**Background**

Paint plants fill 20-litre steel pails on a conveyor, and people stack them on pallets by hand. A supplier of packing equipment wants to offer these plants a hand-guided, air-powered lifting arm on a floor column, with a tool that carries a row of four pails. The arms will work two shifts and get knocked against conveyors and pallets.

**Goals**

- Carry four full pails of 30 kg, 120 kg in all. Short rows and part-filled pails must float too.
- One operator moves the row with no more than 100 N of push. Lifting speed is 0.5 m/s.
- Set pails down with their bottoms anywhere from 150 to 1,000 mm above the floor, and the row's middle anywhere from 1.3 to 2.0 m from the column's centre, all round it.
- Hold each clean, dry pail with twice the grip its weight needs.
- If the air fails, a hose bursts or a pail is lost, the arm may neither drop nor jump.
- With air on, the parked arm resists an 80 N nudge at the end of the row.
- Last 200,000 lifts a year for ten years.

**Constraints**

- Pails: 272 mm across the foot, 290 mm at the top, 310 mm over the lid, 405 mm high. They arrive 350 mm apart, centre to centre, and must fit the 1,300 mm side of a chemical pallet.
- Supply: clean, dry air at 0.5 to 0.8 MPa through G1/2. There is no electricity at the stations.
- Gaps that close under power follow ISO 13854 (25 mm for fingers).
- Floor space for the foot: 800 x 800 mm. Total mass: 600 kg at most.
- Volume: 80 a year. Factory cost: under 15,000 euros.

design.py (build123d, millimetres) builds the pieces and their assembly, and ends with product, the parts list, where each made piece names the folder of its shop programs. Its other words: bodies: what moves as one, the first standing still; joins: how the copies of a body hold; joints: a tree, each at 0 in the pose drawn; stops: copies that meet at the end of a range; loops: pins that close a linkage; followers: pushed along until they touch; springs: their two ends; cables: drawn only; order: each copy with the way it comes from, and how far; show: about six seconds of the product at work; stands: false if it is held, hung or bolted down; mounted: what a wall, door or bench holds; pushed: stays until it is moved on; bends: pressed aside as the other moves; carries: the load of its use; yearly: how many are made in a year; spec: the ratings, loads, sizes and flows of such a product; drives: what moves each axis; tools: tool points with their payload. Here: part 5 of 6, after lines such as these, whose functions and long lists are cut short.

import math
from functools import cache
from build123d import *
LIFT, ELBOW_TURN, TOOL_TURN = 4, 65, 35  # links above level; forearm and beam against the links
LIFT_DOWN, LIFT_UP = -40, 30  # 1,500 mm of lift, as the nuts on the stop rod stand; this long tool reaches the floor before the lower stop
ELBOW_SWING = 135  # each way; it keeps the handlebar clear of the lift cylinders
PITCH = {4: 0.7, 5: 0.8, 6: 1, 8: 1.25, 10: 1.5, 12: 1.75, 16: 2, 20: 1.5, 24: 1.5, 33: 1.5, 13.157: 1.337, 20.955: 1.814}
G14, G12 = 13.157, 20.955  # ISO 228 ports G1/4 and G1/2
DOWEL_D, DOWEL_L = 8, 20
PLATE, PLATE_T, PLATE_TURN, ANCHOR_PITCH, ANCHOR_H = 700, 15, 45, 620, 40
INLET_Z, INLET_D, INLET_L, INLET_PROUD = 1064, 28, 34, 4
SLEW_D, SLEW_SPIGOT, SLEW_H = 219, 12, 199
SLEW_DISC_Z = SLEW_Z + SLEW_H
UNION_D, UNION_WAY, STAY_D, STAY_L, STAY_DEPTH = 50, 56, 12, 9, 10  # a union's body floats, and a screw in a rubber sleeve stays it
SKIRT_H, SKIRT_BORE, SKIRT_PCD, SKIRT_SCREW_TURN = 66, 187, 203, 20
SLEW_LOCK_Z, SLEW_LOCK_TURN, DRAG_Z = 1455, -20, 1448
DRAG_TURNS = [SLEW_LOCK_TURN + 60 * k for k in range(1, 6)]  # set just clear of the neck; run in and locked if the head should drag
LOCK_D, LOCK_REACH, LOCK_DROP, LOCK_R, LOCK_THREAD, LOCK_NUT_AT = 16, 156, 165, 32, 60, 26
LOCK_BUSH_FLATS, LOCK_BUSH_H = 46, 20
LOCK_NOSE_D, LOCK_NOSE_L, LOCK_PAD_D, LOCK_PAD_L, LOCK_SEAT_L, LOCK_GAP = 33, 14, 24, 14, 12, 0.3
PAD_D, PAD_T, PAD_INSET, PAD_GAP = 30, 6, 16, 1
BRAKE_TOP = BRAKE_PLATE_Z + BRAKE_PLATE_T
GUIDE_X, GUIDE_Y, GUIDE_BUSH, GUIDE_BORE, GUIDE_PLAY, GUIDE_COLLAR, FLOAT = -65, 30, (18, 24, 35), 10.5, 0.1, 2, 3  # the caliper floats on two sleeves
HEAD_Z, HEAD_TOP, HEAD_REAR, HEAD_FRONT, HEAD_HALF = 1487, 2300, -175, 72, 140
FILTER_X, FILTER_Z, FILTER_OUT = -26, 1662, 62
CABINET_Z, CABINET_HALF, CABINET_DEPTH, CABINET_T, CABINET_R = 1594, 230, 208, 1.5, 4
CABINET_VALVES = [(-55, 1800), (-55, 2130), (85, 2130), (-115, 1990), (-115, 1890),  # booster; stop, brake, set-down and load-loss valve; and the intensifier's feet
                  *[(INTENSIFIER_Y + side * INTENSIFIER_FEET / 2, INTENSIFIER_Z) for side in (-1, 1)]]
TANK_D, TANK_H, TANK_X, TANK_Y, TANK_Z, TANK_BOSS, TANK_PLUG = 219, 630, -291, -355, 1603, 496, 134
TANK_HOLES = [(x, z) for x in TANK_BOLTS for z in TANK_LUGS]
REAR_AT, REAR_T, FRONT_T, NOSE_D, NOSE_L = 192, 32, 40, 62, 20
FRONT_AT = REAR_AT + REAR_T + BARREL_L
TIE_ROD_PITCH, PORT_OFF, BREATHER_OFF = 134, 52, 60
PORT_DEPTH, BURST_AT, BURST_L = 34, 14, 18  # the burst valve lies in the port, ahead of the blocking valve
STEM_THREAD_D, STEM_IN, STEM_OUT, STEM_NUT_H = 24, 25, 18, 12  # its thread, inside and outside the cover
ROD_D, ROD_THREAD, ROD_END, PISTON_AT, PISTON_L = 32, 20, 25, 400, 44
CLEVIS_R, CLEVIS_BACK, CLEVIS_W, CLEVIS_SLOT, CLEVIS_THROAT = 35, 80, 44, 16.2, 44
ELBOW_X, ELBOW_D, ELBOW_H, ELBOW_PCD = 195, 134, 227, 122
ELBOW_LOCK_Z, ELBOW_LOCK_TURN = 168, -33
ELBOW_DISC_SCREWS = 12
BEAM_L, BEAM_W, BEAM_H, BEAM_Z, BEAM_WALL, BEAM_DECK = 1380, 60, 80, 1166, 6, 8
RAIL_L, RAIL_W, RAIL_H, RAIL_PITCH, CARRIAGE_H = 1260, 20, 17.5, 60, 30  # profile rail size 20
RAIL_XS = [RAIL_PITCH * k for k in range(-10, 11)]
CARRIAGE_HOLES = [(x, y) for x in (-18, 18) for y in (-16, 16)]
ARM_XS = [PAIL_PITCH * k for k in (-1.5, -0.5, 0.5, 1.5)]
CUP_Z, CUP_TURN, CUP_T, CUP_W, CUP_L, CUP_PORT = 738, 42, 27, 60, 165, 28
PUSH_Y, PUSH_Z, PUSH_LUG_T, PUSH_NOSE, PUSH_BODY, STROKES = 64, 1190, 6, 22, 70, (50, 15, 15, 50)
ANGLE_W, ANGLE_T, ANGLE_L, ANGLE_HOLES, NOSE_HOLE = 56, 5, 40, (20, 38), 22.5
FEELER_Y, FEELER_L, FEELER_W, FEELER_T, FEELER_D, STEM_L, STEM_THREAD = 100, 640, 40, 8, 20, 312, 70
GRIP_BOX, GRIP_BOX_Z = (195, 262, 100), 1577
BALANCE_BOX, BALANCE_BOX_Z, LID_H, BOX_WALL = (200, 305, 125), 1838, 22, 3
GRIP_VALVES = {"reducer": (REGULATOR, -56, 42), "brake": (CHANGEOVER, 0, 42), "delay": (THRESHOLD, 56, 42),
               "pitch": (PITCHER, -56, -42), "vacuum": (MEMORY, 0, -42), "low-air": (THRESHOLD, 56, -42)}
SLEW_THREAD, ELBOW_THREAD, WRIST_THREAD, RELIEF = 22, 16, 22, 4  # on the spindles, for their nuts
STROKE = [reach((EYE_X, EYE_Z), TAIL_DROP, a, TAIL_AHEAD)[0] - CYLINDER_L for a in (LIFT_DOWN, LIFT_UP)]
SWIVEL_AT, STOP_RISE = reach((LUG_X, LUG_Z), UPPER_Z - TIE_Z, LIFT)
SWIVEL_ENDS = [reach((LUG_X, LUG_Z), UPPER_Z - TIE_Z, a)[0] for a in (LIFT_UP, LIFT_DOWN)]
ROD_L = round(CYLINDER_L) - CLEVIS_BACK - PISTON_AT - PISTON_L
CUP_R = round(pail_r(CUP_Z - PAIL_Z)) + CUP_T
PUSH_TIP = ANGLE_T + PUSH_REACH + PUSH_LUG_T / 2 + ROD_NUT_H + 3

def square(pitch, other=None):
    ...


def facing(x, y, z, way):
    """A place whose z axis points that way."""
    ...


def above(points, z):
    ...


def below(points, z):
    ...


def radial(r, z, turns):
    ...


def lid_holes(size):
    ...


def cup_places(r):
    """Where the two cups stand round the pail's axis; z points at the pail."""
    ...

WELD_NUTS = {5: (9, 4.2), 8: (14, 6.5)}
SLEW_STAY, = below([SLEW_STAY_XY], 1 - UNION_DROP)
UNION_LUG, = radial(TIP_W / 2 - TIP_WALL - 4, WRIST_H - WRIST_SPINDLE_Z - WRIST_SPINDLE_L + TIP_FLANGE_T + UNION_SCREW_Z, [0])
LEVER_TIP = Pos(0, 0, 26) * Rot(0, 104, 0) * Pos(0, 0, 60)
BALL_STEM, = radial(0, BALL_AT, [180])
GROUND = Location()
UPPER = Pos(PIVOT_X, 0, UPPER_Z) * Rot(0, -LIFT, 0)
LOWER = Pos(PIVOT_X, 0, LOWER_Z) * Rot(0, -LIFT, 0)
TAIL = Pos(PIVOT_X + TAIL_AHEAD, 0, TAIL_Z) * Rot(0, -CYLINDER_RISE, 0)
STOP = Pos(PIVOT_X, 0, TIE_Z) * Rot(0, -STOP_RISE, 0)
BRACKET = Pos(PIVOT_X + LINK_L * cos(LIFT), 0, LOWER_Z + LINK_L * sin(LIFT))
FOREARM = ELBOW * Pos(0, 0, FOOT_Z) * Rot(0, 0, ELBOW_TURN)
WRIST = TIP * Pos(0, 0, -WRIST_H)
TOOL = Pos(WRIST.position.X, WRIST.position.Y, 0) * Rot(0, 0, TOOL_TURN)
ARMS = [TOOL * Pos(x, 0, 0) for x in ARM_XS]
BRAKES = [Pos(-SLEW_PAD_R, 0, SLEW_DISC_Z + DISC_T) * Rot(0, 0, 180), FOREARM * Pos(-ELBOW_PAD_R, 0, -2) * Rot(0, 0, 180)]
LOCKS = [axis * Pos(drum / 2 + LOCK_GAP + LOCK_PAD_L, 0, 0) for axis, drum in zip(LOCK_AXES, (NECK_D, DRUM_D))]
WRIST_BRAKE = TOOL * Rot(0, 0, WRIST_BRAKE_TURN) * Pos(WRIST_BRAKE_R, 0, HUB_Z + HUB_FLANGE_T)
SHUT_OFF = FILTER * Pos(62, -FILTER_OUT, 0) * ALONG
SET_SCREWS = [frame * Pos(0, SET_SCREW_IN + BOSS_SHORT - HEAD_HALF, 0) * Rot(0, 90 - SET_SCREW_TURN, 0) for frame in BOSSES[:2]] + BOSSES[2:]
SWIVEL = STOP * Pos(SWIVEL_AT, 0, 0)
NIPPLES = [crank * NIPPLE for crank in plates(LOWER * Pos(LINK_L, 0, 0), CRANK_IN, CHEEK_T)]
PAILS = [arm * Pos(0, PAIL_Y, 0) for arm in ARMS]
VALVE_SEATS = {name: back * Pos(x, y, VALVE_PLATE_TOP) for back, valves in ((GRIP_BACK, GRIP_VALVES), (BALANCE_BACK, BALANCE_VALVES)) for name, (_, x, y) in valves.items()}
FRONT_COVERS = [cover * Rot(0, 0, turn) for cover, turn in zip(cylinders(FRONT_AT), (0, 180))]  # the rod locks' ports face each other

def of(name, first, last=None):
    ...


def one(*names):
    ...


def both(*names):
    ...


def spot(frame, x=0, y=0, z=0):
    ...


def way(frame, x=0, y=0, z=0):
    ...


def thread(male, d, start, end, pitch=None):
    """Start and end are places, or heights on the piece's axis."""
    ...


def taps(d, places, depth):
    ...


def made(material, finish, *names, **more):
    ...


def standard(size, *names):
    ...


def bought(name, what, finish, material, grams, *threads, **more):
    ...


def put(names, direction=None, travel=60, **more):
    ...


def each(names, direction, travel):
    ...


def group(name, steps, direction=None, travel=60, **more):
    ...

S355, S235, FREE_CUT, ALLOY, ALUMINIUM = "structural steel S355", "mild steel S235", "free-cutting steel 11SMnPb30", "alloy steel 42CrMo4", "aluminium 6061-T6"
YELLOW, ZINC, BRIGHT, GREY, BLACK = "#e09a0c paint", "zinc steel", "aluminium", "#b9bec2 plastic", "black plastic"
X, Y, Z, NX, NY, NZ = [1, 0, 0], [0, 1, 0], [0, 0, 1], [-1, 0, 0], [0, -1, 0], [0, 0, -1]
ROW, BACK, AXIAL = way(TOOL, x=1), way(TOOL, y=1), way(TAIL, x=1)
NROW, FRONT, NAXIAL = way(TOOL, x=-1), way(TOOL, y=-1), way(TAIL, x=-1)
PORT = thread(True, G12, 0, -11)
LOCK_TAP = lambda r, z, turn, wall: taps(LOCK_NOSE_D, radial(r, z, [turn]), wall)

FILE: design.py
PIECES = {
    **made(S355, YELLOW, "Base plate", "Column", "Gusset", "Column flange", "Slew housing", "Slew flange", "Head floor", "Head front", "Head cheek", "Head boss", "Upper elbow boss",
           "Lower elbow boss", "Upper tube", "Stop lug", "Link side", "Link crank", "Link floor", "Elbow cheek", "Elbow web", "Elbow saddle", "Elbow ring", "Forearm foot",
           "Root post", "Root diaphragm", "Forearm tube", "Tip post", "Tip flange", "Drop flange", "Drop tube", "Drop foot", "Truss plate", "Arm shoulder", "Arm upright", "Arm heel",
           "Toe", "Cup bar", "Arm lip"),
    **made(S235, YELLOW, "Head shell", "Head pad", "Brake post", "Cabinet strip", "Tank rib", "Drop rib", "Drop gusset", "Handlebar", "Box plate", "Mast", "Arm sled", "Arm lug", "Cup block", "Lip rib"),
    **made(S235, YELLOW, "Inlet socket", threads=[thread(False, G12, 0, INLET_L)]),
    **made(S355, YELLOW, "Skirt", threads=LOCK_TAP(SLEW_D / 2, SLEW_LOCK_Z - HEAD_Z + SKIRT_H, SLEW_LOCK_TURN, 16)
           + taps(12, radial(SLEW_D / 2, DRAG_Z - HEAD_Z + SKIRT_H, DRAG_TURNS), 16)),
    **made(S355, YELLOW, "Elbow housing", threads=LOCK_TAP(ELBOW_D / 2, ELBOW_LOCK_Z, ELBOW_LOCK_TURN, 16)),
    **made("steel DC01", YELLOW, "Cabinet shell", "Cabinet end"),
    **made("aluminium 5052-H32", YELLOW, "Cabinet door"),
    **made(S355, ZINC, "Slew disc", "Slew neck", "Slew cover", "Elbow disc", "Elbow cover", "Brake plate", "Brake bridge", "Brake jaw", "Tail sleeve", "Stop spacer", "Elbow stop"),
    **made(S235, ZINC, "Cylinder angle"),
    **made(S355, "blackened steel", "Wrist disc"),
    **made(FREE_CUT, ZINC, "Lock bush", threads=[thread(True, LOCK_NOSE_D, -RELIEF, -LOCK_NOSE_L), thread(False, LOCK_D, LOCK_SEAT_L - LOCK_NOSE_L, LOCK_BUSH_H)]),
    **made(S355, "dark grey paint", "Feeler bar", "Feeler rib"),
    **made(S355, "dark grey paint", "Feeler stem", threads=[thread(True, FEELER_D, STEM_L, STEM_L - STEM_THREAD, 2.5)]),
    **made(S235, ZINC, "Lock handle", threads=[thread(True, LOCK_D, GROUND, Pos(LOCK_THREAD, 0, 0))]),
    **made("steel C45", "steel", "Slew spindle", "Elbow spindle", "Lock drum"),
    **made("steel C45", ZINC, "Pivot housing", "Stop swivel", "Stop slider", "Guide sleeve"),
    **made("steel C45", "dark grey paint", "Tail stem", threads=[thread(True, STEM_THREAD_D, REAR_AT - STEM_OUT + RELIEF, REAR_AT + STEM_IN)]),
    **made(ALLOY, YELLOW, "Head pin", "Upper elbow pin", "Lower elbow pin"),
    **made(ALLOY, "steel", "Tail pin", "Stop pin", "Clevis pin", "Wrist spindle"),  # as sold, hardened and tempered to 30 HRC
    **made(FREE_CUT, ZINC, "Tie bar", "End washer", "Stop disc"),
    **made("hardened shaft steel", "chrome", "Piston rod", threads=[thread(True, ROD_THREAD, -4, -ROD_END), thread(True, ROD_THREAD, ROD_L + 4, ROD_L + ROD_END)]),
    **made(ALUMINIUM, BRIGHT, "Brake cylinder", "Brake piston", "Stop block", "Barrel", "Wrist housing", "Tool hub", "Clamp saddle", "Clamp cap", "Standoff"),
    **made(ALUMINIUM, BRIGHT, "Front cover", threads=taps(10, below(square(TIE_ROD_PITCH), 0), 21)),
    **made(ALUMINIUM, BRIGHT, "Rear cover", threads=taps(STEM_THREAD_D, below([(0, 0)], 0), STEM_IN + 4)),
    **made(ALUMINIUM, BRIGHT, "Piston", threads=taps(ROD_THREAD, above([(0, 0)], PISTON_L), ROD_END + 4)),
    **made("aluminium 7075-T6", BRIGHT, "Clevis", threads=taps(ROD_THREAD, radial(CLEVIS_BACK, 0, [180]), ROD_END + 4)),
    **made("aluminium 6063-T6", BRIGHT, "Beam"),
    **made("aluminium 5052-H32", BRIGHT, "Rating plate", "Back plate", "Grip valve plate", "Balance valve plate"),
    **made("phosphor bronze", "bronze", "Rod bush"),
    **made("spring steel", "steel", "Brake spring"),
    **standard("ISO7089 M20", "Anchor washer"), **standard("ISO4032 M20", "Anchor nut", "Feeler nut"),
    **standard(f"ROD M20x{ANCHOR_H}", "Anchor stud"),  # resin anchors 170 deep in the floor, drawn only where they stand out of it
    **standard("ISO4017 M16x70", "Flange bolt"), **standard("ISO4017 M12x30", "Drag screw"), **standard("ISO4017 M10x40", "Wrist bolt"),
    **standard("ISO4017 M8x35", "Skirt bolt"), **standard("ISO4017 M8x20", "Tank bolt"), **standard("ISO4017 M8x12", "Cabinet bolt", "Blanking bolt"),
    **standard("ISO4032 M16", "Flange nut", "Lock nut", "Stop nut"), **standard("ISO4032 M10", "Tie rod nut", "Wrist bolt nut"),
    **standard("ISO4035 M12", "Drag nut"), **standard("ISO4035 M10x1.25", "Rod nut"), **standard("ISO4035 M24x1.5", "Stem nut"), **standard(f"ISO2338 {DOWEL_D}x{DOWEL_L}", "Dowel"),
    **standard("ISO4762 M12x40", "Head screw"), **standard("ISO4762 M10x50", "Jaw screw"), **standard("ISO4762 M10x25", "Forearm screw", "Tool screw", "Elbow stop screw"),
    **standard("ISO4762 M8x75", "Hub screw", "Clamp screw"), **standard("ISO4762 M8x70", "Neck screw", "Balance box screw"),
    **standard("ISO7380 M10x50", "Caliper screw"), **standard("ISO4762 M8x20", "Beam screw"),
    **standard("ISO4762 M6x70", "Brake screw"), **standard("ISO4762 M6x25", "Rod lock screw"), **standard("ISO4762 M6x20", "Housing screw", "Torque screw"),
    **standard("ISO10642 M6x16", "Union screw"), **standard("ISO4762 M6x16", "Elbow cover screw"), **standard("ISO4762 M6x12", "Angle screw", "Slew cover screw", "Filter screw"),
    **standard("ISO4762 M5x40", "Valve screw"), **standard("ISO4762 M5x20", "Sensor screw"), **standard("ISO4762 M5x16", "Rail screw", "Sled screw"),
    **standard("ISO4762 M5x12", "Ejector screw"), **standard("ISO4762 M4x35", "Pilot valve screw"), **standard("ISO4762 M4x25", "Lid screw"), **standard("ISO4762 M4x6", "Groove screw"),
    **standard("ISO7380 M8x30", "Tie screw"), **standard("ISO7380 M8x16", "Cup screw"), **standard("ISO7380 M8x12", "End screw"),
    **standard("ISO7380 M6x8", "Door screw"), **standard("ISO7380 M5x16", "Mast screw", "Grip box screw"), **standard("ISO7380 M5x10", "Back plate screw", "Cup block screw"),
    **standard("ISO10642 M6x25", "Elbow disc screw"), **standard("ISO10642 M5x16", "Wrist disc screw"),
    **standard("ISO4026 M8x8", "Pin set screw", "Slider set screw"), **standard("ISO4026 M6x16", "Handle set screw"),
    **standard("ROD M16x540", "Stop rod"), **standard("ROD M10x500", "Tie rod"),
    **standard("ORING 64.5x3", "Brake seal"), **standard("ORING 155x3", "Cover seal"), **standard("ORING 7x2", "Rod lock seal"),
    **{name: piece for k, d, grams in (("Cabinet nut", 8, 7), ("Valve nut", 5, 2))
       for name, piece in bought(k, f"square weld nut DIN 928 M{d}", YELLOW, S235, grams, thread(False, d, 0, WELD_NUTS[d][1])).items()},
    **bought("Piston seal", "low-friction piston lip seal 160 x 145 x 10", "black rubber", "rubber NBR", 35),
    **bought("Slew bearing cup", "taper roller bearing 32020 X, 100 x 150 x 32", "steel", "bearing steel 100Cr6", 700),
    **bought("Slew bearing cone", "taper roller bearing 32020 X, 100 x 150 x 32", "steel", "bearing steel 100Cr6", 1200),
    **bought("Elbow bearing cup", "taper roller bearing 30212, 60 x 110 x 23.75", "steel", "bearing steel 100Cr6", 300),
    **bought("Elbow bearing cone", "taper roller bearing 30212, 60 x 110 x 23.75", "steel", "bearing steel 100Cr6", 600),
    **bought("Wrist outer ring", "angular contact ball bearing 7208, 40 x 80 x 18", "steel", "bearing steel 100Cr6", 170),
    **bought("Wrist inner ring", "angular contact ball bearing 7208, 40 x 80 x 18", "steel", "bearing steel 100Cr6", 200),
    **bought("Pivot outer ring", "sealed double-row ball bearing 3007-2RS, 35 x 62 x 20", "blackened steel", "bearing steel 100Cr6", 120),
    **bought("Pivot inner ring", "sealed double-row ball bearing 3007-2RS, 35 x 62 x 20", "steel", "bearing steel 100Cr6", 90),
    **bought("Tail outer ring", "sealed spherical roller bearing 22206, 30 x 62 x 25", "blackened steel", "bearing steel 100Cr6", 190),
    **bought("Tail inner ring", "sealed spherical roller bearing 22206, 30 x 62 x 25", "steel", "bearing steel 100Cr6", 150),
    **bought("Pivot shim", "pack of shim rings DIN 988, 35 x 45", "steel", "steel DC01", 7),
    **bought("Tail shim", "pack of shim rings DIN 988, 30 x 42", "steel", "steel DC01", 10),
    **bought("Eye outer ring", "spherical plain bearing GE 20 ES, 20 x 35 x 16", "blackened steel", "bearing steel 100Cr6", 35),
    **bought("Eye inner ring", "spherical plain bearing GE 20 ES, 20 x 35 x 16", "blackened steel", "bearing steel 100Cr6", 30),
    **bought("Grease nipple", "grease nipple DIN 71412 A, M6", ZINC, FREE_CUT, 3, thread(True, 6, 0, -5.5)),
    **bought("Nipple cap", "dust cap for grease nipple", "#c0181e plastic", "TPE", 1),
    **bought("Slew nut", "shaft nut KM 20, M100 x 2", "steel", "steel C45", 700, thread(False, 100, 0, 18, 2)),
    **bought("Elbow nut", "shaft nut KM 12, M60 x 2", "steel", "steel C45", 170, thread(False, 60, 0, 11, 2)),
    **bought("Wrist nut", "shaft nut KM 8, M40 x 1.5", "steel", "steel C45", 85, thread(False, 40, 0, 9, 1.5)),
    **bought("Slew tab washer", "tab washer MB 20", "steel", "steel DC01", 100),
    **bought("Elbow tab washer", "tab washer MB 12", "steel", "steel DC01", 30),
    **bought("Wrist tab washer", "tab washer MB 8", "steel", "steel DC01", 16),
    **bought("Guide bush", "sintered bronze bush 18 x 24 x 35", "bronze", "sintered bronze", 46),
    **bought("Brake pad", "round pad of moulded brake lining 30 x 6, friction 0.4", "#4a3a2c plastic", "bakelite", 8),
    **bought("Lock pad", "round pad 24 x 14 of moulded brake lining on a steel back, friction 0.4", "#4a3a2c plastic", "bakelite", 25),
    **bought("Torque sleeve", "rubber bush 6 x 12 x 9", "black rubber", "rubber NBR", 1),
    **bought("Nose nut", "cylinder mounting nut M22 x 1.5", ZINC, "steel C45", 30, thread(False, 22, 0, 8, 1.5)),
    **bought("Slew seal", "radial lip seal 120 x 140 x 12", "black rubber", "rubber NBR", 75),
    **bought("Elbow seal", "radial lip seal 90 x 110 x 12", "black rubber", "rubber NBR", 55),
    **bought("Wrist seal", "radial lip seal 62 x 80 x 10", "black rubber", "rubber NBR", 30),
    **bought("Rod wiper", "rod wiper 32 x 42 x 7", "black rubber", "rubber NBR", 5),
    **bought("Wear ring", "split guide ring 160 x 15 x 1.5", "#3c5a48 plastic", "PTFE", 25, flexible=True),
    **bought("Bellows", "rod bellows 92 x 440", "black rubber", "rubber CR", 395),
    **bought("Bellows cuff", "rod bellows 92 x 440", "black rubber", "rubber CR", 25),  # one moulding with the bellows, drawn apart as it moves with the rod
    **bought("Nose clamp", "worm-drive hose clamp 60-80, 9 wide", "steel", "stainless steel 304", 18),
    **bought("Cuff clamp", "worm-drive hose clamp 32-50, 9 wide", "steel", "stainless steel 304", 13),
    **bought("Stop buffer", "polyurethane buffer 50 x 17 x 12, 95 Shore A", "#e6e2d4 rubber", "rubber PU", 25),
    **bought("Slew union rotor", "rotary air union G1/2, flanged", "steel", "stainless steel 304", 380),
    **bought("Slew union body", "rotary air union G1/2, flanged", "brass", "brass C360", 420, *taps(6, [SLEW_STAY], STAY_DEPTH + 1)),
    **bought("Wrist union rotor", "rotary air union, five passages, barbed tails", "steel", "stainless steel 304", 120, thread(True, 24, 0, -12)),
    **bought("Wrist union body", "rotary air union, five passages, barbed tails", BRIGHT, ALUMINIUM, 230, *taps(6, [UNION_LUG], STAY_DEPTH + 1)),
    **bought("Inlet fitting", "push-in fitting G1/2 for 12 mm hose", "brass", "brass C360", 70, thread(True, G12, 0, -8)),
    **{name: piece for k in ("Brake fitting", "Filter fitting", "Cup fitting", "Rod lock fitting")
       for name, piece in bought(k, "push-in elbow G1/4", "nickel", "brass C360", 45, thread(True, G14, 0, -8)).items()},
    **bought("Rod lock", "one-way rod lock for 32 mm rod, flanged, spring-applied, holds 10 kN, opened by air from 4 bar, 10 bar", "blackened steel", ALUMINIUM, 2600),
    **bought("Sense tee", "push-in run tee G1/4 with 1 mm orifice, 10 bar", "nickel", "brass C360", 40, thread(True, G14, 0, -8)),
    **bought("Bleed valve", "push-button bleed valve G1/4 with push-in branch and 1 mm orifice, normally closed, 10 bar", "nickel", "brass C360", 50, thread(True, G14, 0, -8)),
    **bought("Burst valve", "hose-burst valve cartridge G1/2, shuts at 750 l/min outward, 10 bar", "brass", "brass C360", 30, thread(True, G12, 0, BURST_L)),
    **bought("Breather", "sintered breather G1/4", "bronze", "sintered bronze", 20, thread(True, G14, 0, -8)),
    **bought("Blocking valve", "pilot-operated check valve G1/2, 10 bar", "dark grey paint", ALUMINIUM, 190, thread(True, G12, 0, -12)),
    **bought("Tank", "air receiver 21 l, 11 bar", YELLOW, S235, 9500, *taps(G12, above([(0, 0)], TANK_H + 10) + below([(0, 0)], -10) + radial(TANK_D / 2 + 10, TANK_BOSS, [0]), 13),
             *taps(8, [facing(x, -TANK_Y - CABINET_HALF, z, (0, 1, 0)) for x, z in TANK_HOLES], 16)),
    **bought("Tank valve", "shut-off and safety valve G1/2, 10 bar", "nickel", "brass C360", 420, PORT, thread(True, 8, LEVER_TIP, LEVER_TIP * Pos(0, 0, -13))),
    **bought("Drain valve", "drain valve G1/2", "nickel", "brass C360", 170, PORT, thread(True, 8, 54, 41)),
    **bought("Valve knob", "ball knob 28, M8", BLACK, "bakelite", 15, thread(False, 8, -13, 0)),
    **bought("Check valve", "check valve G1/2 with elbow and blind stud", "nickel", "brass C360", 380, PORT),
    **bought("Ball valve", "venting ball valve G1/2 with lockable lever", "nickel", "brass C360", 230, PORT),
    **bought("Ball valve lever", "venting ball valve G1/2 with lockable lever", "nickel", "stainless steel 304", 70),
    **bought("Filter regulator", "filter-regulator G1/2 with bracket, 0.5 to 10 bar", "#15161f plastic", ALUMINIUM, 1500, *taps(G12, [facing(62, -FILTER_OUT, 0, (1, 0, 0))], 14),
             *taps(G14, [facing(-68, -FILTER_OUT - 14, 0, (-1, 0, 0)), facing(-56, -FILTER_OUT - 30, 0, (0, -1, 0))], 8.5)),
    **bought("Gauge", "pressure gauge 50, G1/4, 10 bar", "#d4d6d8 plastic", "ABS", 90, thread(True, G14, 0, -8)),
    **bought("Intensifier", "air-driven pressure intensifier 2:1 with regulator, G3/8, 1,000 l/min, 10 bar", BRIGHT, ALUMINIUM, 3900),
    **bought("Booster", "volume booster G1/2, 1:1, relieving, with supply and exhaust throttles", "dark grey paint", ALUMINIUM, 700),
    **bought("Spool valve", "air-piloted 5/2 valve G1/4, spring return", BRIGHT, ALUMINIUM, 230),
    **bought("Set-down valve", "adjustable pressure threshold valve 3/2, normally open, 1 to 10 bar", BLACK, ALUMINIUM, 110),
    **bought("Load-loss valve", "adjustable differential pressure valve 3/2 with two pilots, normally open, 10 bar", BLACK, ALUMINIUM, 150),
    **bought("Memory valve", "air-piloted 3/2 valve with push-in ports, bistable, 400 l/min", BRIGHT, ALUMINIUM, 90),
    **bought("Changeover valve", "air-piloted 3/2 changeover valve with push-in ports, spring return", BRIGHT, ALUMINIUM, 80),
    **bought("Pitch valve", "air-piloted 5/3 valve with push-in ports and exhaust throttles, closed centre", BRIGHT, ALUMINIUM, 100),
    **bought("Trim valve", "air-piloted twin 2/2 poppet valve with push-in ports and needle throttle, normally closed", BRIGHT, ALUMINIUM, 100),
    **bought("Pilot volume", "air volume 0.1 l with push-in ports, 10 bar", BRIGHT, ALUMINIUM, 120),
    **bought("Reset valve", "vacuum-operated 2/2 valve with push-in ports, normally open", BLACK, ALUMINIUM, 80),
    **bought("Delay valve", "pneumatic on-delay valve 3/2 with push-in ports, normally closed, 0.25 to 5 s", BLACK, ALUMINIUM, 120),
    **bought("Low-air valve", "adjustable pressure threshold valve 3/2 with push-in ports, normally closed, 1 to 10 bar", BLACK, ALUMINIUM, 110),
    **bought("Pail valve block", "manifold of four vacuum-operated 3/2 changeover valves with push-in ports, set to 80% vacuum", BLACK, ALUMINIUM, 320),
    **bought("Averaging relay", "pneumatic computing relay with push-in ports, mean of four inputs, 10 bar", BLACK, ALUMINIUM, 300),
    **bought("Pilot regulator", "miniature precision regulator with push-in ports, relieving, 0.1 to 8 bar", BLACK, ALUMINIUM, 150),
    **bought("Row sensor", "3/2 whisker valve M5, spring return", BRIGHT, ALUMINIUM, 45),
    **bought("Sensor whisker", "3/2 whisker valve M5, spring return", "steel", "stainless spring steel 301", 1, flexible=True),
    **bought("Button box", "handlebar box with four push-button valves, a pop-up indicator and two vacuum indicators", BLACK, "PA6", 500, *taps(6, below([(0, 0)], -35), 21)),
    **bought("Thumb valve", "handlebar thumb valve 3/2, detented", GREY, ALUMINIUM, 220, *taps(6, below([(0, 0)], -32), 18)),
    **bought("Ejector", "twin high-vacuum ejector, 85 to 90%, 2 x 30 l/min, each channel with air-saving control, non-return valve, blow-off and gauge", "#a9aaad plastic", ALUMINIUM, 420),
    **bought("Suction cup", "oval bellows friction cup 60 x 165 for drums, tread for wet or oily sheet, 10 mm stroke, with aluminium back", "#7d7e82 rubber", "rubber NBR", 170,
             *taps(8, below([(0, 0)], 0), 13), *taps(G14, below([(0, CUP_PORT)], 0), 9)),
    **bought("Toe facing", "rubber edge channel for 6 mm plate, 215 long", "#4c4c50 rubber", "rubber NBR", 14),
    **bought("Hose clip", "self-adhesive clip for 10 mm hose", BLACK, "PA6", 3),
    **bought("Beam cap", "ribbed end cap for 80 x 60 profile", "#77797d plastic", "LDPE", 25),
    **bought("Hand grip", "hand grip 35 x 120 for 27 mm tube", "black rubber", "rubber EPDM", 60),
    **bought("Lock grip", "lever grip 28 for 16 mm bar", "black rubber", "rubber EPDM", 65),
    **bought("Root plug", "ribbed square tube insert 100 x 100", "#77797d plastic", "LDPE", 60),
    **bought("Tip plug", "ribbed square tube insert 90 x 90", "#77797d plastic", "LDPE", 50),
    **bought("Cabinet plug", "ribbed square blanking plug 26 for a 20 mm hole", BLACK, "LDPE", 4),
    **bought("Conduit bend", "conduit bend 40, with collar", "#74787e plastic", "PVC", 70),
    **bought("Head grommet", "grommet 50 for 4 mm sheet", "black rubber", "rubber EPDM", 12),
    **bought("Bundle grommet", "grommet 50 for 5.5 mm sheet", "black rubber", "rubber EPDM", 13),
    **bought("Cabinet grommet", "grommet 50 for 1.5 mm sheet", "black rubber", "rubber EPDM", 9),
    **bought("Feed grommet", "grommet 20 for 1.5 mm sheet", "black rubber", "rubber EPDM", 3),
    **bought("Root grommet", "grommet 14 for 6 mm sheet", "black rubber", "rubber EPDM", 2),
    **bought("Wide grommet", "grommet 28 for 3 mm sheet", "black rubber", "rubber EPDM", 5),
    **bought("Narrow grommet", "grommet 18 for 3 mm sheet", "black rubber", "rubber EPDM", 3),
    **bought("Bumper", "polyurethane buffer block 36 x 30 x 12, 95 Shore A", "black rubber", "rubber PU", 15),
    **bought("Grip box", "plain enclosure 262 x 195 x 100, base", GREY, "ABS", 500, *taps(4, above(lid_holes(GRIP_BOX), GRIP_BOX[2] - LID_H), 14)),
    **bought("Grip box lid", "plain enclosure 262 x 195 x 100, lid", "#c9d0d4 plastic", "ABS", 260),
    **bought("Balance box", "plain enclosure 305 x 200 x 125, base", GREY, "ABS", 660, *taps(4, above(lid_holes(BALANCE_BOX), BALANCE_BOX[2] - LID_H), 14)),
    **bought("Balance box lid", "plain enclosure 305 x 200 x 125, lid", GREY, "ABS", 310),
    **bought("Rail", "profile rail guide size 20 x 1260, four carriages", "blackened steel", "hardened shaft steel", 2780),
    **bought("Carriage", "profile rail guide size 20 x 1260, four carriages", "blackened steel", "hardened shaft steel", 300, *taps(5, below(CARRIAGE_HOLES, -CARRIAGE_H), 8)),
    **bought("Wrist brake case", "air cylinder 63 x 8, single-acting, spring return", BRIGHT, ALUMINIUM, 780, thread(True, 10, 0, -14)),
    **bought("Wrist brake rod", "air cylinder 63 x 8, single-acting, spring return", "steel", "stainless steel 304", 240),
    **bought("Pail", "conical steel pail 20 l with lugged lid and bail", "#d3d6da paint", "steel DC01", 1600, prop=True),
}
for place, stroke in (("Outer", STROKES[0]), ("Inner", STROKES[1])):
    unit, tip = f"air cylinder 25 x {stroke}, double-acting, ISO 6432 nose, extended rod, end buffers, short rear cap without pivot", PUSH_TIP + stroke
    PIECES |= bought(f"{place} cylinder", unit, "steel", "stainless steel 304", 160 + stroke, thread(True, 22, 0, PUSH_NOSE + ANGLE_T, 1.5))
    PIECES |= bought(f"{place} cylinder rod", unit, "steel", "stainless steel 304", 60 + stroke // 2, thread(True, 10, tip - 22, tip, 1.25))

PUSH_NAMES = [("Outer cylinder-1", "Outer cylinder rod-1"), ("Inner cylinder-1", "Inner cylinder rod-1"), ("Inner cylinder-2", "Inner cylinder rod-2"), ("Outer cylinder-2", "Outer cylinder rod-2")]
CABINET_SCREWS = 2 * len(CABINET_VALVES)
ARM_PIECES = ("Arm sled", "Arm lug", "Arm shoulder", "Arm upright", "Arm heel", "Toe", "Toe facing", "Hose clip", "Cup block", "Cup bar", "Arm lip", "Lip rib")


def pivot_set(first, last):
    return of("Pivot housing", first, last) + of("Housing screw", 4 * first - 3, 4 * last)


def inner_rings(first):
    return of("Pivot inner ring", first, first + 1) + of("Pivot shim", first, first + 1)


def guides(k):
    return of("Guide sleeve", 2 * k - 1, 2 * k) + of("Caliper screw", 2 * k - 1, 2 * k)


BODIES = {
    "base": one("Base plate"),
    "head": one("Slew spindle", "Slew nut", "Slew tab washer", "Slew union rotor", "Head floor", "Head shell", "Head pad", "Rating plate", "Brake post", "Skirt", "Lock bush",
                "Cabinet shell", "Cabinet door", "Booster", "Intensifier", "Set-down valve", "Load-loss valve", "Tank", "Tank valve", "Drain valve", "Check valve", "Filter regulator",
                "Gauge", "Filter fitting", "Ball valve", "Head grommet", "Feed grommet", "Bundle grommet", "Tie bar", "Stop pin")
    + both("Slew bearing cone", "Head front", "Head cheek", "Cabinet end", "Cabinet strip", "Cabinet plug", "Spool valve", "Valve knob", "Tank rib", "Tie screw", "End screw", "Tail outer ring")
    + [copy for name in ("Union screw", "Cabinet grommet", "Skirt bolt", "Cabinet bolt", "Tank bolt", "Filter screw", "End washer", "Pivot outer ring") for copy in of(name, 1, 4)]
    + of("Blanking bolt", 1, 3) + of("Head screw", 1, 8) + of("Drag screw", 1, 5) + of("Drag nut", 1, 5) + of("Door screw", 1, 6) + of("Valve screw", 1, CABINET_SCREWS) + of("Valve nut", 1, CABINET_SCREWS)
    + of("Cabinet nut", 1, 7) + guides(1) + pivot_set(1, 4) + pivot_set(9, 10),
    "lower link": both("Link side", "Link crank", "Eye outer ring", "Grease nipple", "Nipple cap") + ["Link floor-1", "Head boss-2", "Head pin-2", "Pin set screw-2"]
    + inner_rings(3) + pivot_set(7, 8) + of("Pivot outer ring", 7, 8),
    "upper link": one("Upper tube", "Head boss", "Head pin", "Upper elbow boss", "Upper elbow pin", "Pin set screw") + ["Pin set screw-3"] + both("Stop lug") + inner_rings(1) + inner_rings(5),
    # The two cylinders move alike, and stand as one pair of bodies on one slide
    "barrels": one("Tail pin", "Tail sleeve", "Sense tee", "Bleed valve")
    + both("Tail shim", "Tail inner ring", "Tail stem", "Stem nut", "Rear cover", "Barrel", "Front cover", "Blocking valve", "Burst valve", "Breather", "Rod bush", "Rod wiper",
           "Rod lock", "Rod lock seal", "Rod lock fitting", "Bellows", "Nose clamp")
    + of("Cover seal", 1, 4) + of("Tie rod", 1, 8) + of("Tie rod nut", 1, 8) + of("Rod lock screw", 1, 8) + of("End washer", 5, 6) + of("End screw", 3, 4),
    "rods": both("Piston", "Piston seal", "Wear ring", "Piston rod", "Bellows cuff", "Cuff clamp", "Clevis", "Clevis pin", "Eye inner ring") + of("End washer", 9, 12) + of("End screw", 7, 10),
    "stop rod": one("Stop block", "Stop rod") + both("Stop spacer", "Stop buffer", "Stop disc") + of("Stop nut", 1, 6),
    "stop swivel": one("Stop swivel", "Stop slider", "Slider set screw") + of("End washer", 7, 8) + of("End screw", 5, 6),
    "elbow bracket": one("Elbow web", "Elbow housing", "Elbow seal", "Elbow ring", "Elbow disc", "Elbow stop", "Elbow cover", "Conduit bend", "Lower elbow boss", "Lower elbow pin")
    + ["Pin set screw-4", "Lock bush-2"] + both("Elbow cheek", "Elbow saddle", "Elbow bearing cup", "Elbow stop screw") + of("Elbow disc screw", 1, ELBOW_DISC_SCREWS) + of("Elbow cover screw", 1, 4)
    + inner_rings(7) + pivot_set(5, 6) + of("Pivot outer ring", 5, 6),
    "forearm": one("Elbow spindle", "Elbow nut", "Elbow tab washer", "Lock drum", "Forearm foot", "Root post", "Root diaphragm", "Root grommet", "Root plug", "Forearm tube",
                   "Tip post", "Tip plug", "Tip flange", "Wrist housing", "Wrist seal", "Wrist disc", "Wrist union body")
    + ["Torque screw-2", "Torque sleeve-2"] + both("Elbow bearing cone", "Wrist outer ring", "Bumper", "Dowel") + of("Forearm screw", 1, 6) + of("Wrist bolt", 1, 4) + of("Wrist bolt nut", 1, 4)
    + of("Wrist disc screw", 1, 4) + guides(2),
    "tool": one("Wrist spindle", "Wrist nut", "Wrist tab washer", "Wrist union rotor", "Tool hub", "Wrist brake case", "Drop flange", "Drop tube", "Drop foot", "Handlebar", "Box plate",
                "Grip box", "Grip box lid", "Grip valve plate", "Memory valve", "Pitch valve", "Delay valve", "Low-air valve",
                "Balance box", "Balance box lid", "Balance valve plate", "Back plate", "Trim valve", "Pilot volume", "Reset valve", "Pail valve block", "Averaging relay",
                "Mast", "Row sensor", "Sensor whisker", "Beam", "Rail", "Feeler bar", "Feeler stem", "Clamp saddle", "Clamp cap")
    + both("Wrist inner ring", "Drop gusset", "Truss plate", "Button box", "Thumb valve", "Hand grip", "Mast screw", "Sensor screw", "Changeover valve", "Ejector", "Beam cap", "Groove screw",
           "Feeler rib", "Feeler nut", "Outer cylinder", "Inner cylinder")
    + [copy for name in ("Hub screw", "Handle set screw", "Grip box screw", "Clamp screw", "Standoff", "Balance box screw", "Back plate screw", "Pilot regulator", "Beam screw", "Ejector screw",
                         "Cylinder angle", "Nose nut") for copy in of(name, 1, 4)]
    + of("Tool screw", 1, 6) + of("Drop rib", 1, 6) + of("Lid screw", 1, 8) + of("Angle screw", 1, 8) + of("Rail screw", 1, len(RAIL_XS)) + of("Pilot valve screw", 1, 2 * len(VALVE_SEATS))
    + of("Wide grommet", 1, 5) + of("Narrow grommet", 1, 5) + ["Dowel-3"],
    "wrist piston": ["Wrist brake rod-1", "Brake pad-5"],
    "shut-off lever": one("Ball valve lever"),
}
for k, name in ((1, "slew"), (2, "elbow")):
    BODIES[f"{name} caliper"] = [f"Brake {piece}-{k}" for piece in ("plate", "bridge", "jaw", "cylinder", "fitting", "spring")] + of("Brake screw", 4 * k - 3, 4 * k) + of("Brake pad", 2 * k) + [
        copy for piece in ("Jaw screw", "Guide bush") for copy in of(piece, 2 * k - 1, 2 * k)]
    BODIES[f"{name} piston"] = [f"Brake piston-{k}", f"Brake seal-{k}", f"Brake pad-{2 * k - 1}"]
    BODIES[f"{name} lock screw"] = [f"Lock {piece}-{k}" for piece in ("handle", "grip", "nut")]
    BODIES[f"{name} lock pad"] = [f"Lock pad-{k}"]
for k, (_, rod) in enumerate(PUSH_NAMES, 1):
    BODIES[f"arm {k}"] = [f"{name}-{k}" for name in (*ARM_PIECES, "Carriage", "Pail")] + [rod] + of("Sled screw", 4 * k - 3, 4 * k) + [
        copy for name in ("Suction cup", "Cup screw", "Cup block screw", "Cup fitting", "Rod nut") for copy in of(name, 2 * k - 1, 2 * k)]


def joined(how, firsts, seconds):
    """Each of the first copies to each of the second."""
    return [[a, b, how] for a in firsts for b in seconds]


def paired(how, first, second, count):
    return [[f"{first}-{k}", f"{second}-{k}", how] for k in range(1, count + 1)]


# Welds are MAG fillet or butt welds; the weld nuts are projection-welded. Every screw, nut and rod end that isn't a setting
# is made up with medium-strength threadlocker, and every pipe thread with sealant.
JOINS = [
    *joined("weld", one("Column"), one("Base plate", "Column flange", "Inlet socket")), *joined("weld", of("Gusset", 1, 4), one("Base plate", "Column")),
    *joined("weld", one("Slew housing"), one("Slew flange")),
    *joined("weld", one("Head shell"), one("Head floor", "Head pad") + both("Head front", "Head cheek")), *joined("weld", one("Head floor"), both("Head front") + one("Brake post")),
    *paired("weld", "Head front", "Head cheek", 2),
    *joined("weld", one("Head shell"), of("Cabinet nut", 1, 6) + of("Valve nut", 1, CABINET_SCREWS)),
    *joined("weld", one("Cabinet shell"), both("Cabinet end", "Cabinet strip", "Tank rib") + ["Cabinet nut-7"]), *joined("weld", ["Cabinet strip-2"], both("Tank rib")),
    *joined("weld", one("Upper tube"), one("Head boss", "Upper elbow boss") + both("Stop lug")),

    *joined("weld", both("Link side"), ["Link floor-1", "Head boss-2"]), *paired("weld", "Link side", "Link crank", 2),
    *joined("weld", both("Elbow cheek"), one("Elbow web", "Lower elbow boss")), *joined("weld", both("Elbow saddle"), one("Elbow web", "Elbow housing") + both("Elbow cheek")),
    *joined("weld", one("Root post"), one("Forearm foot", "Root diaphragm", "Forearm tube")), *joined("weld", one("Tip post"), one("Tip flange", "Forearm tube")),
    *joined("weld", one("Drop tube"), one("Drop flange", "Drop foot", "Box plate") + both("Drop gusset", "Truss plate") + of("Drop rib", 1, 6)),
    *joined("weld", one("Drop flange"), of("Drop rib", 1, 6)), *joined("weld", one("Drop foot"), both("Drop gusset")), *joined("weld", one("Handlebar"), both("Truss plate")),
    *joined("weld", one("Feeler bar"), one("Feeler stem") + both("Feeler rib")), *joined("weld", one("Feeler stem"), both("Feeler rib")),
    *[join for pair in (("Arm sled", "Arm lug"), ("Arm sled", "Arm shoulder"), ("Arm shoulder", "Arm upright"), ("Arm upright", "Arm heel"), ("Arm heel", "Toe"),
                        ("Arm upright", "Cup block"), ("Cup block", "Cup bar"), ("Arm upright", "Arm lip"), ("Arm upright", "Lip rib"), ("Arm lip", "Lip rib")) for join in paired("weld", *pair, 4)],
    *joined("press", one("Slew housing"), both("Slew bearing cup")), *joined("press", one("Elbow housing"), both("Elbow bearing cup") + one("Elbow seal")),
    *joined("press", one("Wrist housing"), both("Wrist outer ring") + one("Wrist seal")), ["Slew neck-1", "Slew seal-1", "press"],
    *paired("press", "Pivot housing", "Pivot outer ring", 8), *[[f"Pivot housing-{k + 8}", f"Tail outer ring-{k}", "press"] for k in (1, 2)],
    *paired("press", "Link crank", "Eye outer ring", 2), *paired("press", "Grease nipple", "Nipple cap", 2),
    *[join for k in (1, 2) for join in joined("press", [f"Brake plate-{k}"], of("Guide bush", 2 * k - 1, 2 * k))],
    *paired("press", "Torque screw", "Torque sleeve", 2), *joined("press", one("Wrist housing"), both("Dowel")), ["Tool hub-1", "Dowel-3", "press"],
    *paired("press", "Front cover", "Rod bush", 2), *paired("press", "Front cover", "Rod wiper", 2),
    *paired("press", "Front cover", "Bellows", 2), *paired("clamp", "Nose clamp", "Bellows", 2), *paired("press", "Piston rod", "Bellows cuff", 2), *paired("clamp", "Cuff clamp", "Bellows cuff", 2),
    *paired("press", "Piston", "Piston seal", 2), *paired("glue", "Stop disc", "Stop buffer", 2), *joined("glue", one("Forearm foot"), both("Bumper")),
    *paired("press", "Lock handle", "Lock grip", 2), *joined("press", one("Handlebar"), both("Hand grip")),
    ["Root post-1", "Root plug-1", "press"], ["Tip post-1", "Tip plug-1", "press"], *joined("press", one("Beam"), both("Beam cap")), *joined("press", one("Cabinet shell"), both("Cabinet plug")),
    *paired("glue", "Toe", "Toe facing", 4), *paired("glue", "Arm upright", "Hose clip", 4),
    ["Elbow cover-1", "Conduit bend-1", "glue"], ["Head cheek-1", "Rating plate-1", "glue"], ["Wrist brake rod-1", "Brake pad-5", "glue"],
    *[[f"Brake {name}-{k}", f"Brake pad-{2 * k - back}", "glue"] for k in (1, 2) for name, back in (("piston", 1), ("jaw", 0))],
    *joined("clamp", one("Clamp saddle", "Clamp cap"), one("Drop tube")),
    ["Slew spindle-1", "Slew bearing cone-2", "press"], *joined("press", one("Elbow spindle"), ["Elbow bearing cone-2", "Lock drum-1"]),
    *joined("press", one("Wrist spindle"), both("Wrist inner ring")), *joined("press", one("Tail pin"), both("Tail inner ring")),
    *[join for pin, first in (("Head pin-1", 1), ("Head pin-2", 3), ("Upper elbow pin-1", 5), ("Lower elbow pin-1", 7))
      for join in joined("press", [pin], of("Pivot inner ring", first, first + 1))],
]


def joint(name, kind, parent, child, frame, axis, span=None, **more):
    return {"name": name, "type": kind, "on": parent, "moves": child, "at": spot(frame), "axis": axis, **({"range": [round(v, 2) for v in span]} if span else {}), **more}


LIFT_RANGE = [LIFT_DOWN - LIFT, LIFT_UP - LIFT]
# All four arms start together, and the inner ones, with their short stroke, arrive first
INNER_FIRST = {1: {"after": {"pitch 2": STROKES[1]}}, 4: {"after": {"pitch 3": STROKES[2]}}}
JOINTS = [
    joint("slew", "hinge", "base", "head", Pos(0, 0, SLEW_DISC_Z), Z),
    joint("lift", "hinge", "head", "lower link", LOWER, NY, LIFT_RANGE, holds_by="load"),  # the air in the cylinders balances it
    joint("upper pivot", "hinge", "head", "upper link", UPPER, NY),
    joint("level", "hinge", "lower link", "elbow bracket", BRACKET, NY),
    joint("tail pivot", "hinge", "head", "barrels", TAIL, NY),
    joint("stroke", "slide", "barrels", "rods", TAIL * Pos(FRONT_AT, 0, 0), AXIAL, [STROKE[0] - 0.1, STROKE[1] + 0.1]),
    joint("stop pivot", "hinge", "head", "stop rod", STOP, NY),
    joint("stop slide", "slide", "stop rod", "stop swivel", SWIVEL, way(STOP, x=1), [end - SWIVEL_AT for end in SWIVEL_ENDS]),
    joint("elbow", "hinge", "elbow bracket", "forearm", FOREARM, Z, [-ELBOW_SWING - ELBOW_TURN, ELBOW_SWING - ELBOW_TURN]),
    joint("wrist", "hinge", "forearm", "tool", WRIST, Z),
    *[joint(f"pitch {k}", "slide", "tool", f"arm {k}", arm * Pos(0, 0, BEAM_Z - RAIL_H), NROW if x > 0 else ROW, [0, stroke], **INNER_FIRST.get(k, {}))
      for k, (arm, x, stroke) in enumerate(zip(ARMS, ARM_XS, STROKES), 1)],
    joint("shut-off", "hinge", "head", "shut-off lever", SHUT_OFF * BALL_STEM, NZ, [0, 90], holds_by=one("Ball valve", "Ball valve lever")),
    # Piston and caliper each run until their pad meets the disc, and further as the pads wear or the disc runs out
    *[step for name, parent, brake in zip(("slew", "elbow"), ("head", "forearm"), BRAKES) for step in (
        joint(f"{name} float", "slide", parent, f"{name} caliper", brake * Pos(GUIDE_X, 0, BRAKE_TOP), Z, [0, PAD_GAP], holds_by="load"),  # the piston's reaction lifts it
        joint(f"{name} brake", "slide", f"{name} caliper", f"{name} piston", brake, NZ, [0, 2 * PAD_GAP], after={f"{name} float": PAD_GAP}))],
    joint("wrist brake", "slide", "tool", "wrist piston", WRIST_BRAKE, Z, [0, PAD_GAP]),
    *[step for name, parent, lock in zip(("slew", "elbow"), ("head", "elbow bracket"), LOCKS) for step in (
        joint(f"{name} lock", "screw", parent, f"{name} lock screw", lock, way(lock, x=-1), [0, 360 * LOCK_GAP / PITCH[LOCK_D]], pitch=PITCH[LOCK_D]),
        joint(f"{name} lock pad", "slide", parent, f"{name} lock pad", lock, way(lock, x=-1), [0, LOCK_GAP]))],
]


def brake_head(k):
    piston = [put(f"Brake piston-{k}"), put(f"Brake seal-{k}", Z), put(f"Brake pad-{2 * k - 1}", NZ)]
    return [put(f"Brake cylinder-{k}"), *group(f"brake piston {k}", piston, NZ), put(f"Brake spring-{k}", NZ), put(f"Brake plate-{k}", NZ),
            put(of("Guide bush", 2 * k - 1, 2 * k), Z, 80), put(of("Brake screw", 4 * k - 3, 4 * k), Z, 80), put(f"Brake fitting-{k}", Z, 30)]


def brake_jaw(k):
    out = way(BRAKES[k - 1], x=1)
    return [put(f"Brake bridge-{k}", out), *group(f"jaw {k}", [put(f"Brake jaw-{k}"), put(f"Brake pad-{2 * k}", Z)], NZ, 30), put(of("Jaw screw", 2 * k - 1, 2 * k), NZ)]


def lock_screw(k):
    out, inward = way(LOCKS[k - 1], x=1), way(LOCKS[k - 1], x=-1)
    return [*group(f"lock bush {k}", [put(f"Lock bush-{k}"), put(f"Lock pad-{k}", inward, 20)], out, 30),
            *group(f"lock {k}", [put(f"Lock handle-{k}"), put(f"Lock nut-{k}", inward, 70), put(f"Lock grip-{k}", NZ, 150)], out)]


def pivot_caps(first, kind="Pivot", number=None):
    """The shims, then each housing with its bearing."""
    steps = []
    for far, side in enumerate((NY, Y)):
        k, n = first + far, (number or first) + far
        inside = [put(f"Pivot housing-{k}"), put([f"{kind} outer ring-{n}", f"{kind} inner ring-{n}"], [-v for v in side], 30)]
        steps += [put(f"{kind} shim-{n}", side, 40), *group(f"pivot {k}", inside, side, 40), put(of("Housing screw", 4 * k - 3, 4 * k), side, 30)]
    return steps


def end_caps(first, screw, number):
    return [step for k, side in ((0, NY), (1, Y)) for step in (put(f"End washer-{first + k}", side, 10), put(f"{screw}-{number + k}", side, 35))]


def lift_cylinder(k):
    rear = [put(f"Rear cover-{k}"), put(f"Cover seal-{k}", AXIAL, 30)]
    front = [put(f"Front cover-{k}"), put(f"Cover seal-{k + 2}", NAXIAL, 30), put(f"Rod bush-{k}", AXIAL), put(f"Rod wiper-{k}", AXIAL), put(f"Breather-{k}", AXIAL),
             put(f"Rod lock fitting-{k}", way(FRONT_COVERS[k - 1], y=1), 20),
             *group(f"rod lock {k}", [put(f"Rod lock-{k}"), put(f"Rod lock seal-{k}", AXIAL, 10)], NAXIAL), put(of("Rod lock screw", 4 * k - 3, 4 * k), NAXIAL, 130)]
    piston = [put(f"Piston-{k}"), put(f"Piston seal-{k}", in_place="opened"), put(f"Wear ring-{k}", in_place="opened"), put(f"Piston rod-{k}", AXIAL)]
    bellows = [put([f"Bellows-{k}", f"Bellows cuff-{k}"]), put(f"Nose clamp-{k}", NAXIAL, 20), put(f"Cuff clamp-{k}", AXIAL, 20)]
    return [put(f"Barrel-{k}"), *group(f"piston {k}", piston, AXIAL, 360), *group(f"rear {k}", rear, NAXIAL), *group(f"front {k}", front, AXIAL, 650),
            put(of("Tie rod", 4 * k - 3, 4 * k), NAXIAL, 520), put(of("Tie rod nut", 4 * k - 3, 4 * k), NAXIAL, 30), put(f"Burst valve-{k}", NAXIAL),
            *group(f"stem {k}", [put(f"Tail stem-{k}"), put(f"Stem nut-{k}", AXIAL)], NAXIAL), put([f"Blocking valve-{k}", one("Sense tee", "Bleed valve")[k - 1]], NAXIAL),
            *group(f"bellows {k}", bellows, AXIAL, 480), put(f"Clevis-{k}", AXIAL)]


def arm_steps(k):
    out, cups = NROW if ARM_XS[k - 1] < 0 else ROW, [PAILS[k - 1] * place for place in cup_places(CUP_R)]
    arm = [put(f"Arm upright-{k}"), put(f"Arm shoulder-{k}", Z), put(f"Arm heel-{k}", NZ), put(f"Toe-{k}", NZ), put(f"Cup block-{k}", BACK), put(f"Cup bar-{k}", BACK), put(f"Arm lip-{k}", BACK), put(f"Lip rib-{k}", BACK),
           put(f"Arm sled-{k}", BACK), put(f"Arm lug-{k}", Z), put(f"Toe facing-{k}", BACK), put(f"Hose clip-{k}", ROW), put(of("Cup block screw", 2 * k - 1, 2 * k), NROW)]
    for n, cup in enumerate(cups, 2 * k - 1):
        arm += [*group(f"cup {n}", [put(f"Suction cup-{n}"), put(f"Cup fitting-{n}", way(cup, z=-1), 20)], way(cup, z=1), 40), put(f"Cup screw-{n}", way(cup, z=-1), 30)]
    return [put(f"Rod nut-{2 * k - 1}", out, 30), *group(f"arm {k}", arm, path=[[20 * v for v in out], [0, 0, -140]]), put(of("Sled screw", 4 * k - 3, 4 * k), NZ, 20), put(f"Rod nut-{2 * k}", out, 20)]


def pusher_steps(k):
    out, travel = NROW if ARM_XS[k - 1] < 0 else ROW, STROKES[k - 1] + PUSH_TIP
    return [put(list(PUSH_NAMES[k - 1]), BACK), put(f"Nose nut-{k}", out, travel)]


RAIL_SCREWS = of("Rail screw", 1, len(RAIL_XS))
COVERED = [screw for screw, x in zip(RAIL_SCREWS, RAIL_XS) if any(abs(x - arm) < 43 for arm in ARM_XS)]  # by a carriage, until it is slid aside
STOP_OUT, STOP_IN = way(STOP, x=1), way(STOP, x=-1)
ORDER = [
    put("Base plate-1"), put("Column-1", Z), put(of("Gusset", 1, 4), Z, 1250), put("Column flange-1", Z), put("Inlet socket-1", NX),
    put(of("Anchor stud", 1, 4), Z), put(of("Anchor washer", 1, 4), Z), put(of("Anchor nut", 1, 4), Z), put("Inlet fitting-1", NX), put("Inlet fitting-2", X, 20),
    *group("slew unit", [
        put("Slew housing-1"), put("Slew flange-1", Z, 220), put(["Slew bearing cup-1", "Slew bearing cone-1"], NZ, 90), put(["Slew bearing cup-2", "Slew bearing cone-2"], Z),
        put("Slew spindle-1", Z, 200), put("Slew tab washer-1", NZ), put("Slew nut-1", NZ), put("Slew disc-1", Z, 100), put("Slew neck-1", Z, 100), put("Slew seal-1", Z), put(of("Neck screw", 1, 6), Z, 90),
        put(one("Slew union rotor", "Slew union body"), NZ), put(of("Union screw", 1, 4), NZ),
        put("Slew cover-1", NZ, 70), put(of("Slew cover screw", 1, 4), NZ), put("Torque sleeve-1", NZ), put("Torque screw-1", NZ)], Z, 100),
    *each(of("Flange bolt", 1, 6), Z, 75), *each(of("Flange nut", 1, 6), NZ, 30),
    *group("head", [
        put("Head floor-1"), put("Brake post-1", NZ),
        *group("head shell", [put("Head shell-1"), put(of("Cabinet nut", 1, 4) + of("Valve nut", 1, CABINET_SCREWS), X), put(of("Cabinet nut", 5, 6), Y)], NX, 330),
        put(both("Head front"), X, 220), put("Head cheek-1", NY), put("Head cheek-2", Y), put("Head pad-1", NY), put("Skirt-1", NZ), put(of("Skirt bolt", 1, 4), Z, 850)], Z, 100),
    put(of("Head screw", 1, 8), Z, 850), *group("slew caliper", brake_head(1) + brake_jaw(1), NX, 120), put(both("Guide sleeve"), NZ), put(both("Caliper screw"), NZ, 70),
    *lock_screw(1), put(one("Rating plate") + both("Blanking bolt"), NY),
    *[step for k, a in enumerate(DRAG_TURNS, 1) for step in group(f"drag {k}", [put(f"Drag screw-{k}"), put(f"Drag nut-{k}", way(Rot(0, 0, a), x=-1), 30)], way(Rot(0, 0, a), x=1), 18)],
    *group("cylinders", [*group("near cylinder", lift_cylinder(1)), put("Tail sleeve-1", Y), *group("far cylinder", lift_cylinder(2), Y)], AXIAL, 200),
    put("Tail pin-1", NY, 340), *pivot_caps(9, "Tail", 1), *end_caps(5, "End screw", 3),
    *group("lower link", [
        put("Link floor-1"), put("Link side-1", NY), put("Link side-2", Y), put("Head boss-2", NY, 300), put(both("Link crank"), X),
        put(["Eye outer ring-1", "Eye inner ring-1"], NY), put(["Eye outer ring-2", "Eye inner ring-2"], Y),
        put(both("Grease nipple"), way(NIPPLES[0], z=1), 20), put(both("Nipple cap"), way(NIPPLES[0], z=1), 20)], Z, 520),
    put("Head pin-2", NY, 340), put("Pin set screw-2", way(SET_SCREWS[1], z=1), 150), *pivot_caps(3),
    put("Clevis pin-1", NY), put("Clevis pin-2", Y), *end_caps(9, "End screw", 7), *end_caps(11, "End screw", 9),
    *group("upper link", [
        put("Upper tube-1"), put(one("Head boss", "Upper elbow boss"), NY, 240), put(both("Stop lug"), Z), put("Stop slider-1", Z), put("Stop swivel-1", NY, 90),
        put("Slider set screw-1", way(STOP, z=1), 20), *end_caps(7, "End screw", 5),
        *group("stop rod", [put("Stop rod-1"), put("Stop disc-1", STOP_IN, 220), put("Stop buffer-1", STOP_OUT, 340), put("Stop nut-3", STOP_IN, 200), put("Stop nut-2", STOP_IN, 160),
                            put("Stop nut-1", STOP_IN), put("Stop block-1", STOP_IN)], STOP_IN, 330),
        *group("outer stop", [put("Stop disc-2"), put("Stop buffer-2", STOP_IN)], STOP_OUT, 130), put("Stop nut-4", STOP_OUT, 120), put("Stop nut-5", STOP_OUT, 80), put("Stop nut-6", STOP_OUT)], Z, 320),
    put("Head pin-1", NY, 340), put("Pin set screw-1", way(SET_SCREWS[0], z=1), 150), *pivot_caps(1),
    put(both("Stop spacer"), Z), put("Stop pin-1", NY, 320), *end_caps(3, "End screw", 1), put("Tie bar-1", Z), *end_caps(1, "Tie screw", 1),
    *group("elbow bracket", [
        put("Elbow web-1"), put(both("Elbow saddle"), X), put("Elbow housing-1", X, 100), put("Elbow cheek-1", NY), put("Elbow cheek-2", Y), put("Lower elbow boss-1", NY, 230),
        put(["Elbow bearing cup-2", "Elbow bearing cone-2"], Z), put("Elbow spindle-1", Z, 240), put("Lock drum-1", NZ, 200), put(["Elbow bearing cup-1", "Elbow bearing cone-1"], NZ),
        put("Elbow tab washer-1", NZ), put("Elbow nut-1", NZ), put("Elbow seal-1", Z),
        *group("elbow disc", [put("Elbow ring-1"), put("Elbow disc-1", Z), put("Elbow stop-1", Z), put(both("Elbow stop screw"), NZ)], Z), put(of("Elbow disc screw", 1, ELBOW_DISC_SCREWS), Z),
        *group("elbow cover", [put("Elbow cover-1"), put("Conduit bend-1", NZ)], NZ, 30), put(of("Elbow cover screw", 1, 4), NZ, 18), *lock_screw(2)], X, 200),
    put("Lower elbow pin-1", NY, 280), put("Pin set screw-4", NZ), *pivot_caps(7), put("Upper elbow pin-1", NY, 220), put("Pin set screw-3", way(UPPER, z=1), 120), *pivot_caps(5),
    *group("forearm", [put("Forearm foot-1"), put("Root post-1", Z), put("Root diaphragm-1", Z), put("Forearm tube-1", way(FOREARM, x=1)), put("Tip post-1", way(FOREARM, x=1)),
                       put("Tip flange-1", NZ), put("Bumper-1", way(FOREARM, y=-1)), put("Bumper-2", way(FOREARM, y=1))], Z),
    put(of("Forearm screw", 1, 6), Z, 160), put("Root grommet-1", way(FOREARM, x=-1), 15), put("Root plug-1", Z),
    *group("elbow caliper", brake_head(2), Z, 150), put(of("Guide sleeve", 3, 4), Z, 150), put(of("Caliper screw", 3, 4), Z, 150), *brake_jaw(2),
    *group("wrist", [
        put("Wrist housing-1"), put(["Wrist outer ring-1", "Wrist inner ring-1"], NZ), put(["Wrist outer ring-2", "Wrist inner ring-2"], Z), put("Wrist spindle-1", NZ, 180),
        put("Wrist tab washer-1", Z), put("Wrist nut-1", Z), put(both("Dowel"), Z), put("Wrist seal-1", NZ), put("Wrist disc-1", NZ), put(of("Wrist disc screw", 1, 4), NZ),
        put(one("Wrist union rotor", "Wrist union body"), Z)], NZ, 100),
    put(of("Wrist bolt", 1, 4), Z, 120), *each(of("Wrist bolt nut", 1, 4), NZ, 30), put("Torque sleeve-2", way(FOREARM, x=1)), put("Torque screw-2", way(FOREARM, x=1)), put("Tip plug-1", Z),
    *group("hub", [put("Tool hub-1"), put("Dowel-3", NZ), put(one("Wrist brake case", "Wrist brake rod"), Z, 140), put("Brake pad-5", Z)], NZ), put(of("Hub screw", 1, 4), NZ, 150),
    *group("drop member", [
        put("Drop tube-1"), put("Drop flange-1", Z), put("Drop foot-1", NZ), *[put(f"Drop rib-{k}", way(TOOL * Rot(0, 0, 60 * k - 30), x=1), 80) for k in range(1, 7)],
        put("Drop gusset-1", ROW, 90), put("Drop gusset-2", NROW, 90), put("Box plate-1", NROW), put("Truss plate-1", NROW), put("Handlebar-1", ROW, 420), put("Truss plate-2", ROW, 400)], NZ),
    *each(of("Tool screw", 1, 6), NZ, 90),
    put("Button box-1", NROW, 360), put("Button box-2", ROW, 360), put("Thumb valve-1", NROW, 200), put("Thumb valve-2", ROW, 200), put(of("Handle set screw", 1, 4), NZ),
    put("Hand grip-1", NROW, 130), put("Hand grip-2", ROW, 130),
    put("Clamp saddle-1", ROW), put("Clamp cap-1", NROW), put(of("Clamp screw", 1, 4), NROW, 90), put(of("Standoff", 1, 4), ROW),
    *group("balance box", [put("Balance box-1"), put("Balance valve plate-1", ROW, 120), put("Back plate-1", NROW), put(of("Back plate screw", 1, 4), NROW),
                           put(["Wide grommet-3", "Narrow grommet-5"], Z, 20), put(of("Wide grommet", 4, 5), NZ, 20),
                           put("Mast-1", NROW), put(both("Mast screw"), ROW, 120), put(one("Row sensor", "Sensor whisker"), NROW), put(both("Sensor screw"), NROW)], ROW),
    put(of("Balance box screw", 1, 4), ROW, 170),
    put(of("Pilot regulator", 1, 3) + one("Changeover valve", "Trim valve", "Pilot volume", "Reset valve", "Pail valve block", "Averaging relay"), ROW, 120),
    put(of("Pilot valve screw", 2 * len(GRIP_VALVES) + 1, 2 * len(VALVE_SEATS)), ROW, 120), put("Balance box lid-1", ROW), put(of("Lid screw", 5, 8), ROW),
    *group("grip box", [put("Grip box-1"), put(one("Wide grommet", "Narrow grommet"), Z, 20), put(["Wide grommet-2", *of("Narrow grommet", 2, 4)], NZ, 20)], NROW),
    put("Grip valve plate-1", NROW, 100), put(of("Grip box screw", 1, 4), NROW, 100),
    put(["Pilot regulator-4", "Changeover valve-2", *one("Memory valve", "Pitch valve", "Delay valve", "Low-air valve")], NROW, 100),
    put(of("Pilot valve screw", 1, 2 * len(GRIP_VALVES)), NROW, 100), put("Grip box lid-1", NROW), put(of("Lid screw", 1, 4), NROW),
    *group("beam", [
        put("Beam-1"), put(one("Rail") + of("Carriage", 1, 4), NZ), put([screw for screw in RAIL_SCREWS if screw not in COVERED], NZ),
        put(COVERED, NZ, aside={carriage: [RAIL_PITCH * v for v in ROW] for carriage in of("Carriage", 1, 4)}), put(both("Ejector"), Z), put(of("Ejector screw", 1, 4), Z),
        put("Beam cap-1", NROW), put("Beam cap-2", ROW), put(both("Groove screw"), FRONT), put(of("Cylinder angle", 1, 4), BACK), put(of("Angle screw", 1, 8), BACK),
        *[step for k in range(1, 5) for step in pusher_steps(k)]], NZ),
    *each(of("Beam screw", 1, 4), Z, 30), *[step for k in range(1, 5) for step in arm_steps(k)],
    *group("feeler", [put("Feeler bar-1"), put("Feeler stem-1", Z), put("Feeler rib-1", ROW), put("Feeler rib-2", NROW), put("Feeler nut-1", Z, 70)], NZ), put("Feeler nut-2", Z),
    *group("cabinet", [put("Cabinet shell-1"), put("Cabinet end-1", NZ), put("Cabinet end-2", Z), put(both("Tank rib") + ["Cabinet nut-7"], Y), put(both("Cabinet strip"), NX)], NX),
    put(both("Cabinet grommet"), NZ, 20), put(of("Cabinet grommet", 3, 4), Z, 20), put("Head grommet-1", NX, 20), put("Bundle grommet-1", NX, 230),
    put(["Feed grommet-1", "Blanking bolt-3", *both("Cabinet plug")], NY, 20),
    put(of("Cabinet bolt", 1, 4), NX, 230), put(one("Booster", "Intensifier", "Set-down valve", "Load-loss valve") + both("Spool valve"), NX, 230), put(of("Valve screw", 1, CABINET_SCREWS), NX, 230),
    *group("tank", [put("Tank-1"), put("Tank valve-1", Z), put("Drain valve-1", NZ), put("Check valve-1", X), put("Valve knob-1", way(LEVER_TIP, z=1)), put("Valve knob-2", NZ)], NY),
    put(of("Tank bolt", 1, 4), Y), put("Cabinet door-1", NX), put(of("Door screw", 1, 6), NX),
    put("Filter regulator-1", NY, 100), put(of("Filter screw", 1, 4), NY, 130), put("Gauge-1", NY), put("Filter fitting-1", NX, 30), put(one("Ball valve", "Ball valve lever"), X),
    put(of("Pail", 1, 4), BACK, 350),
]
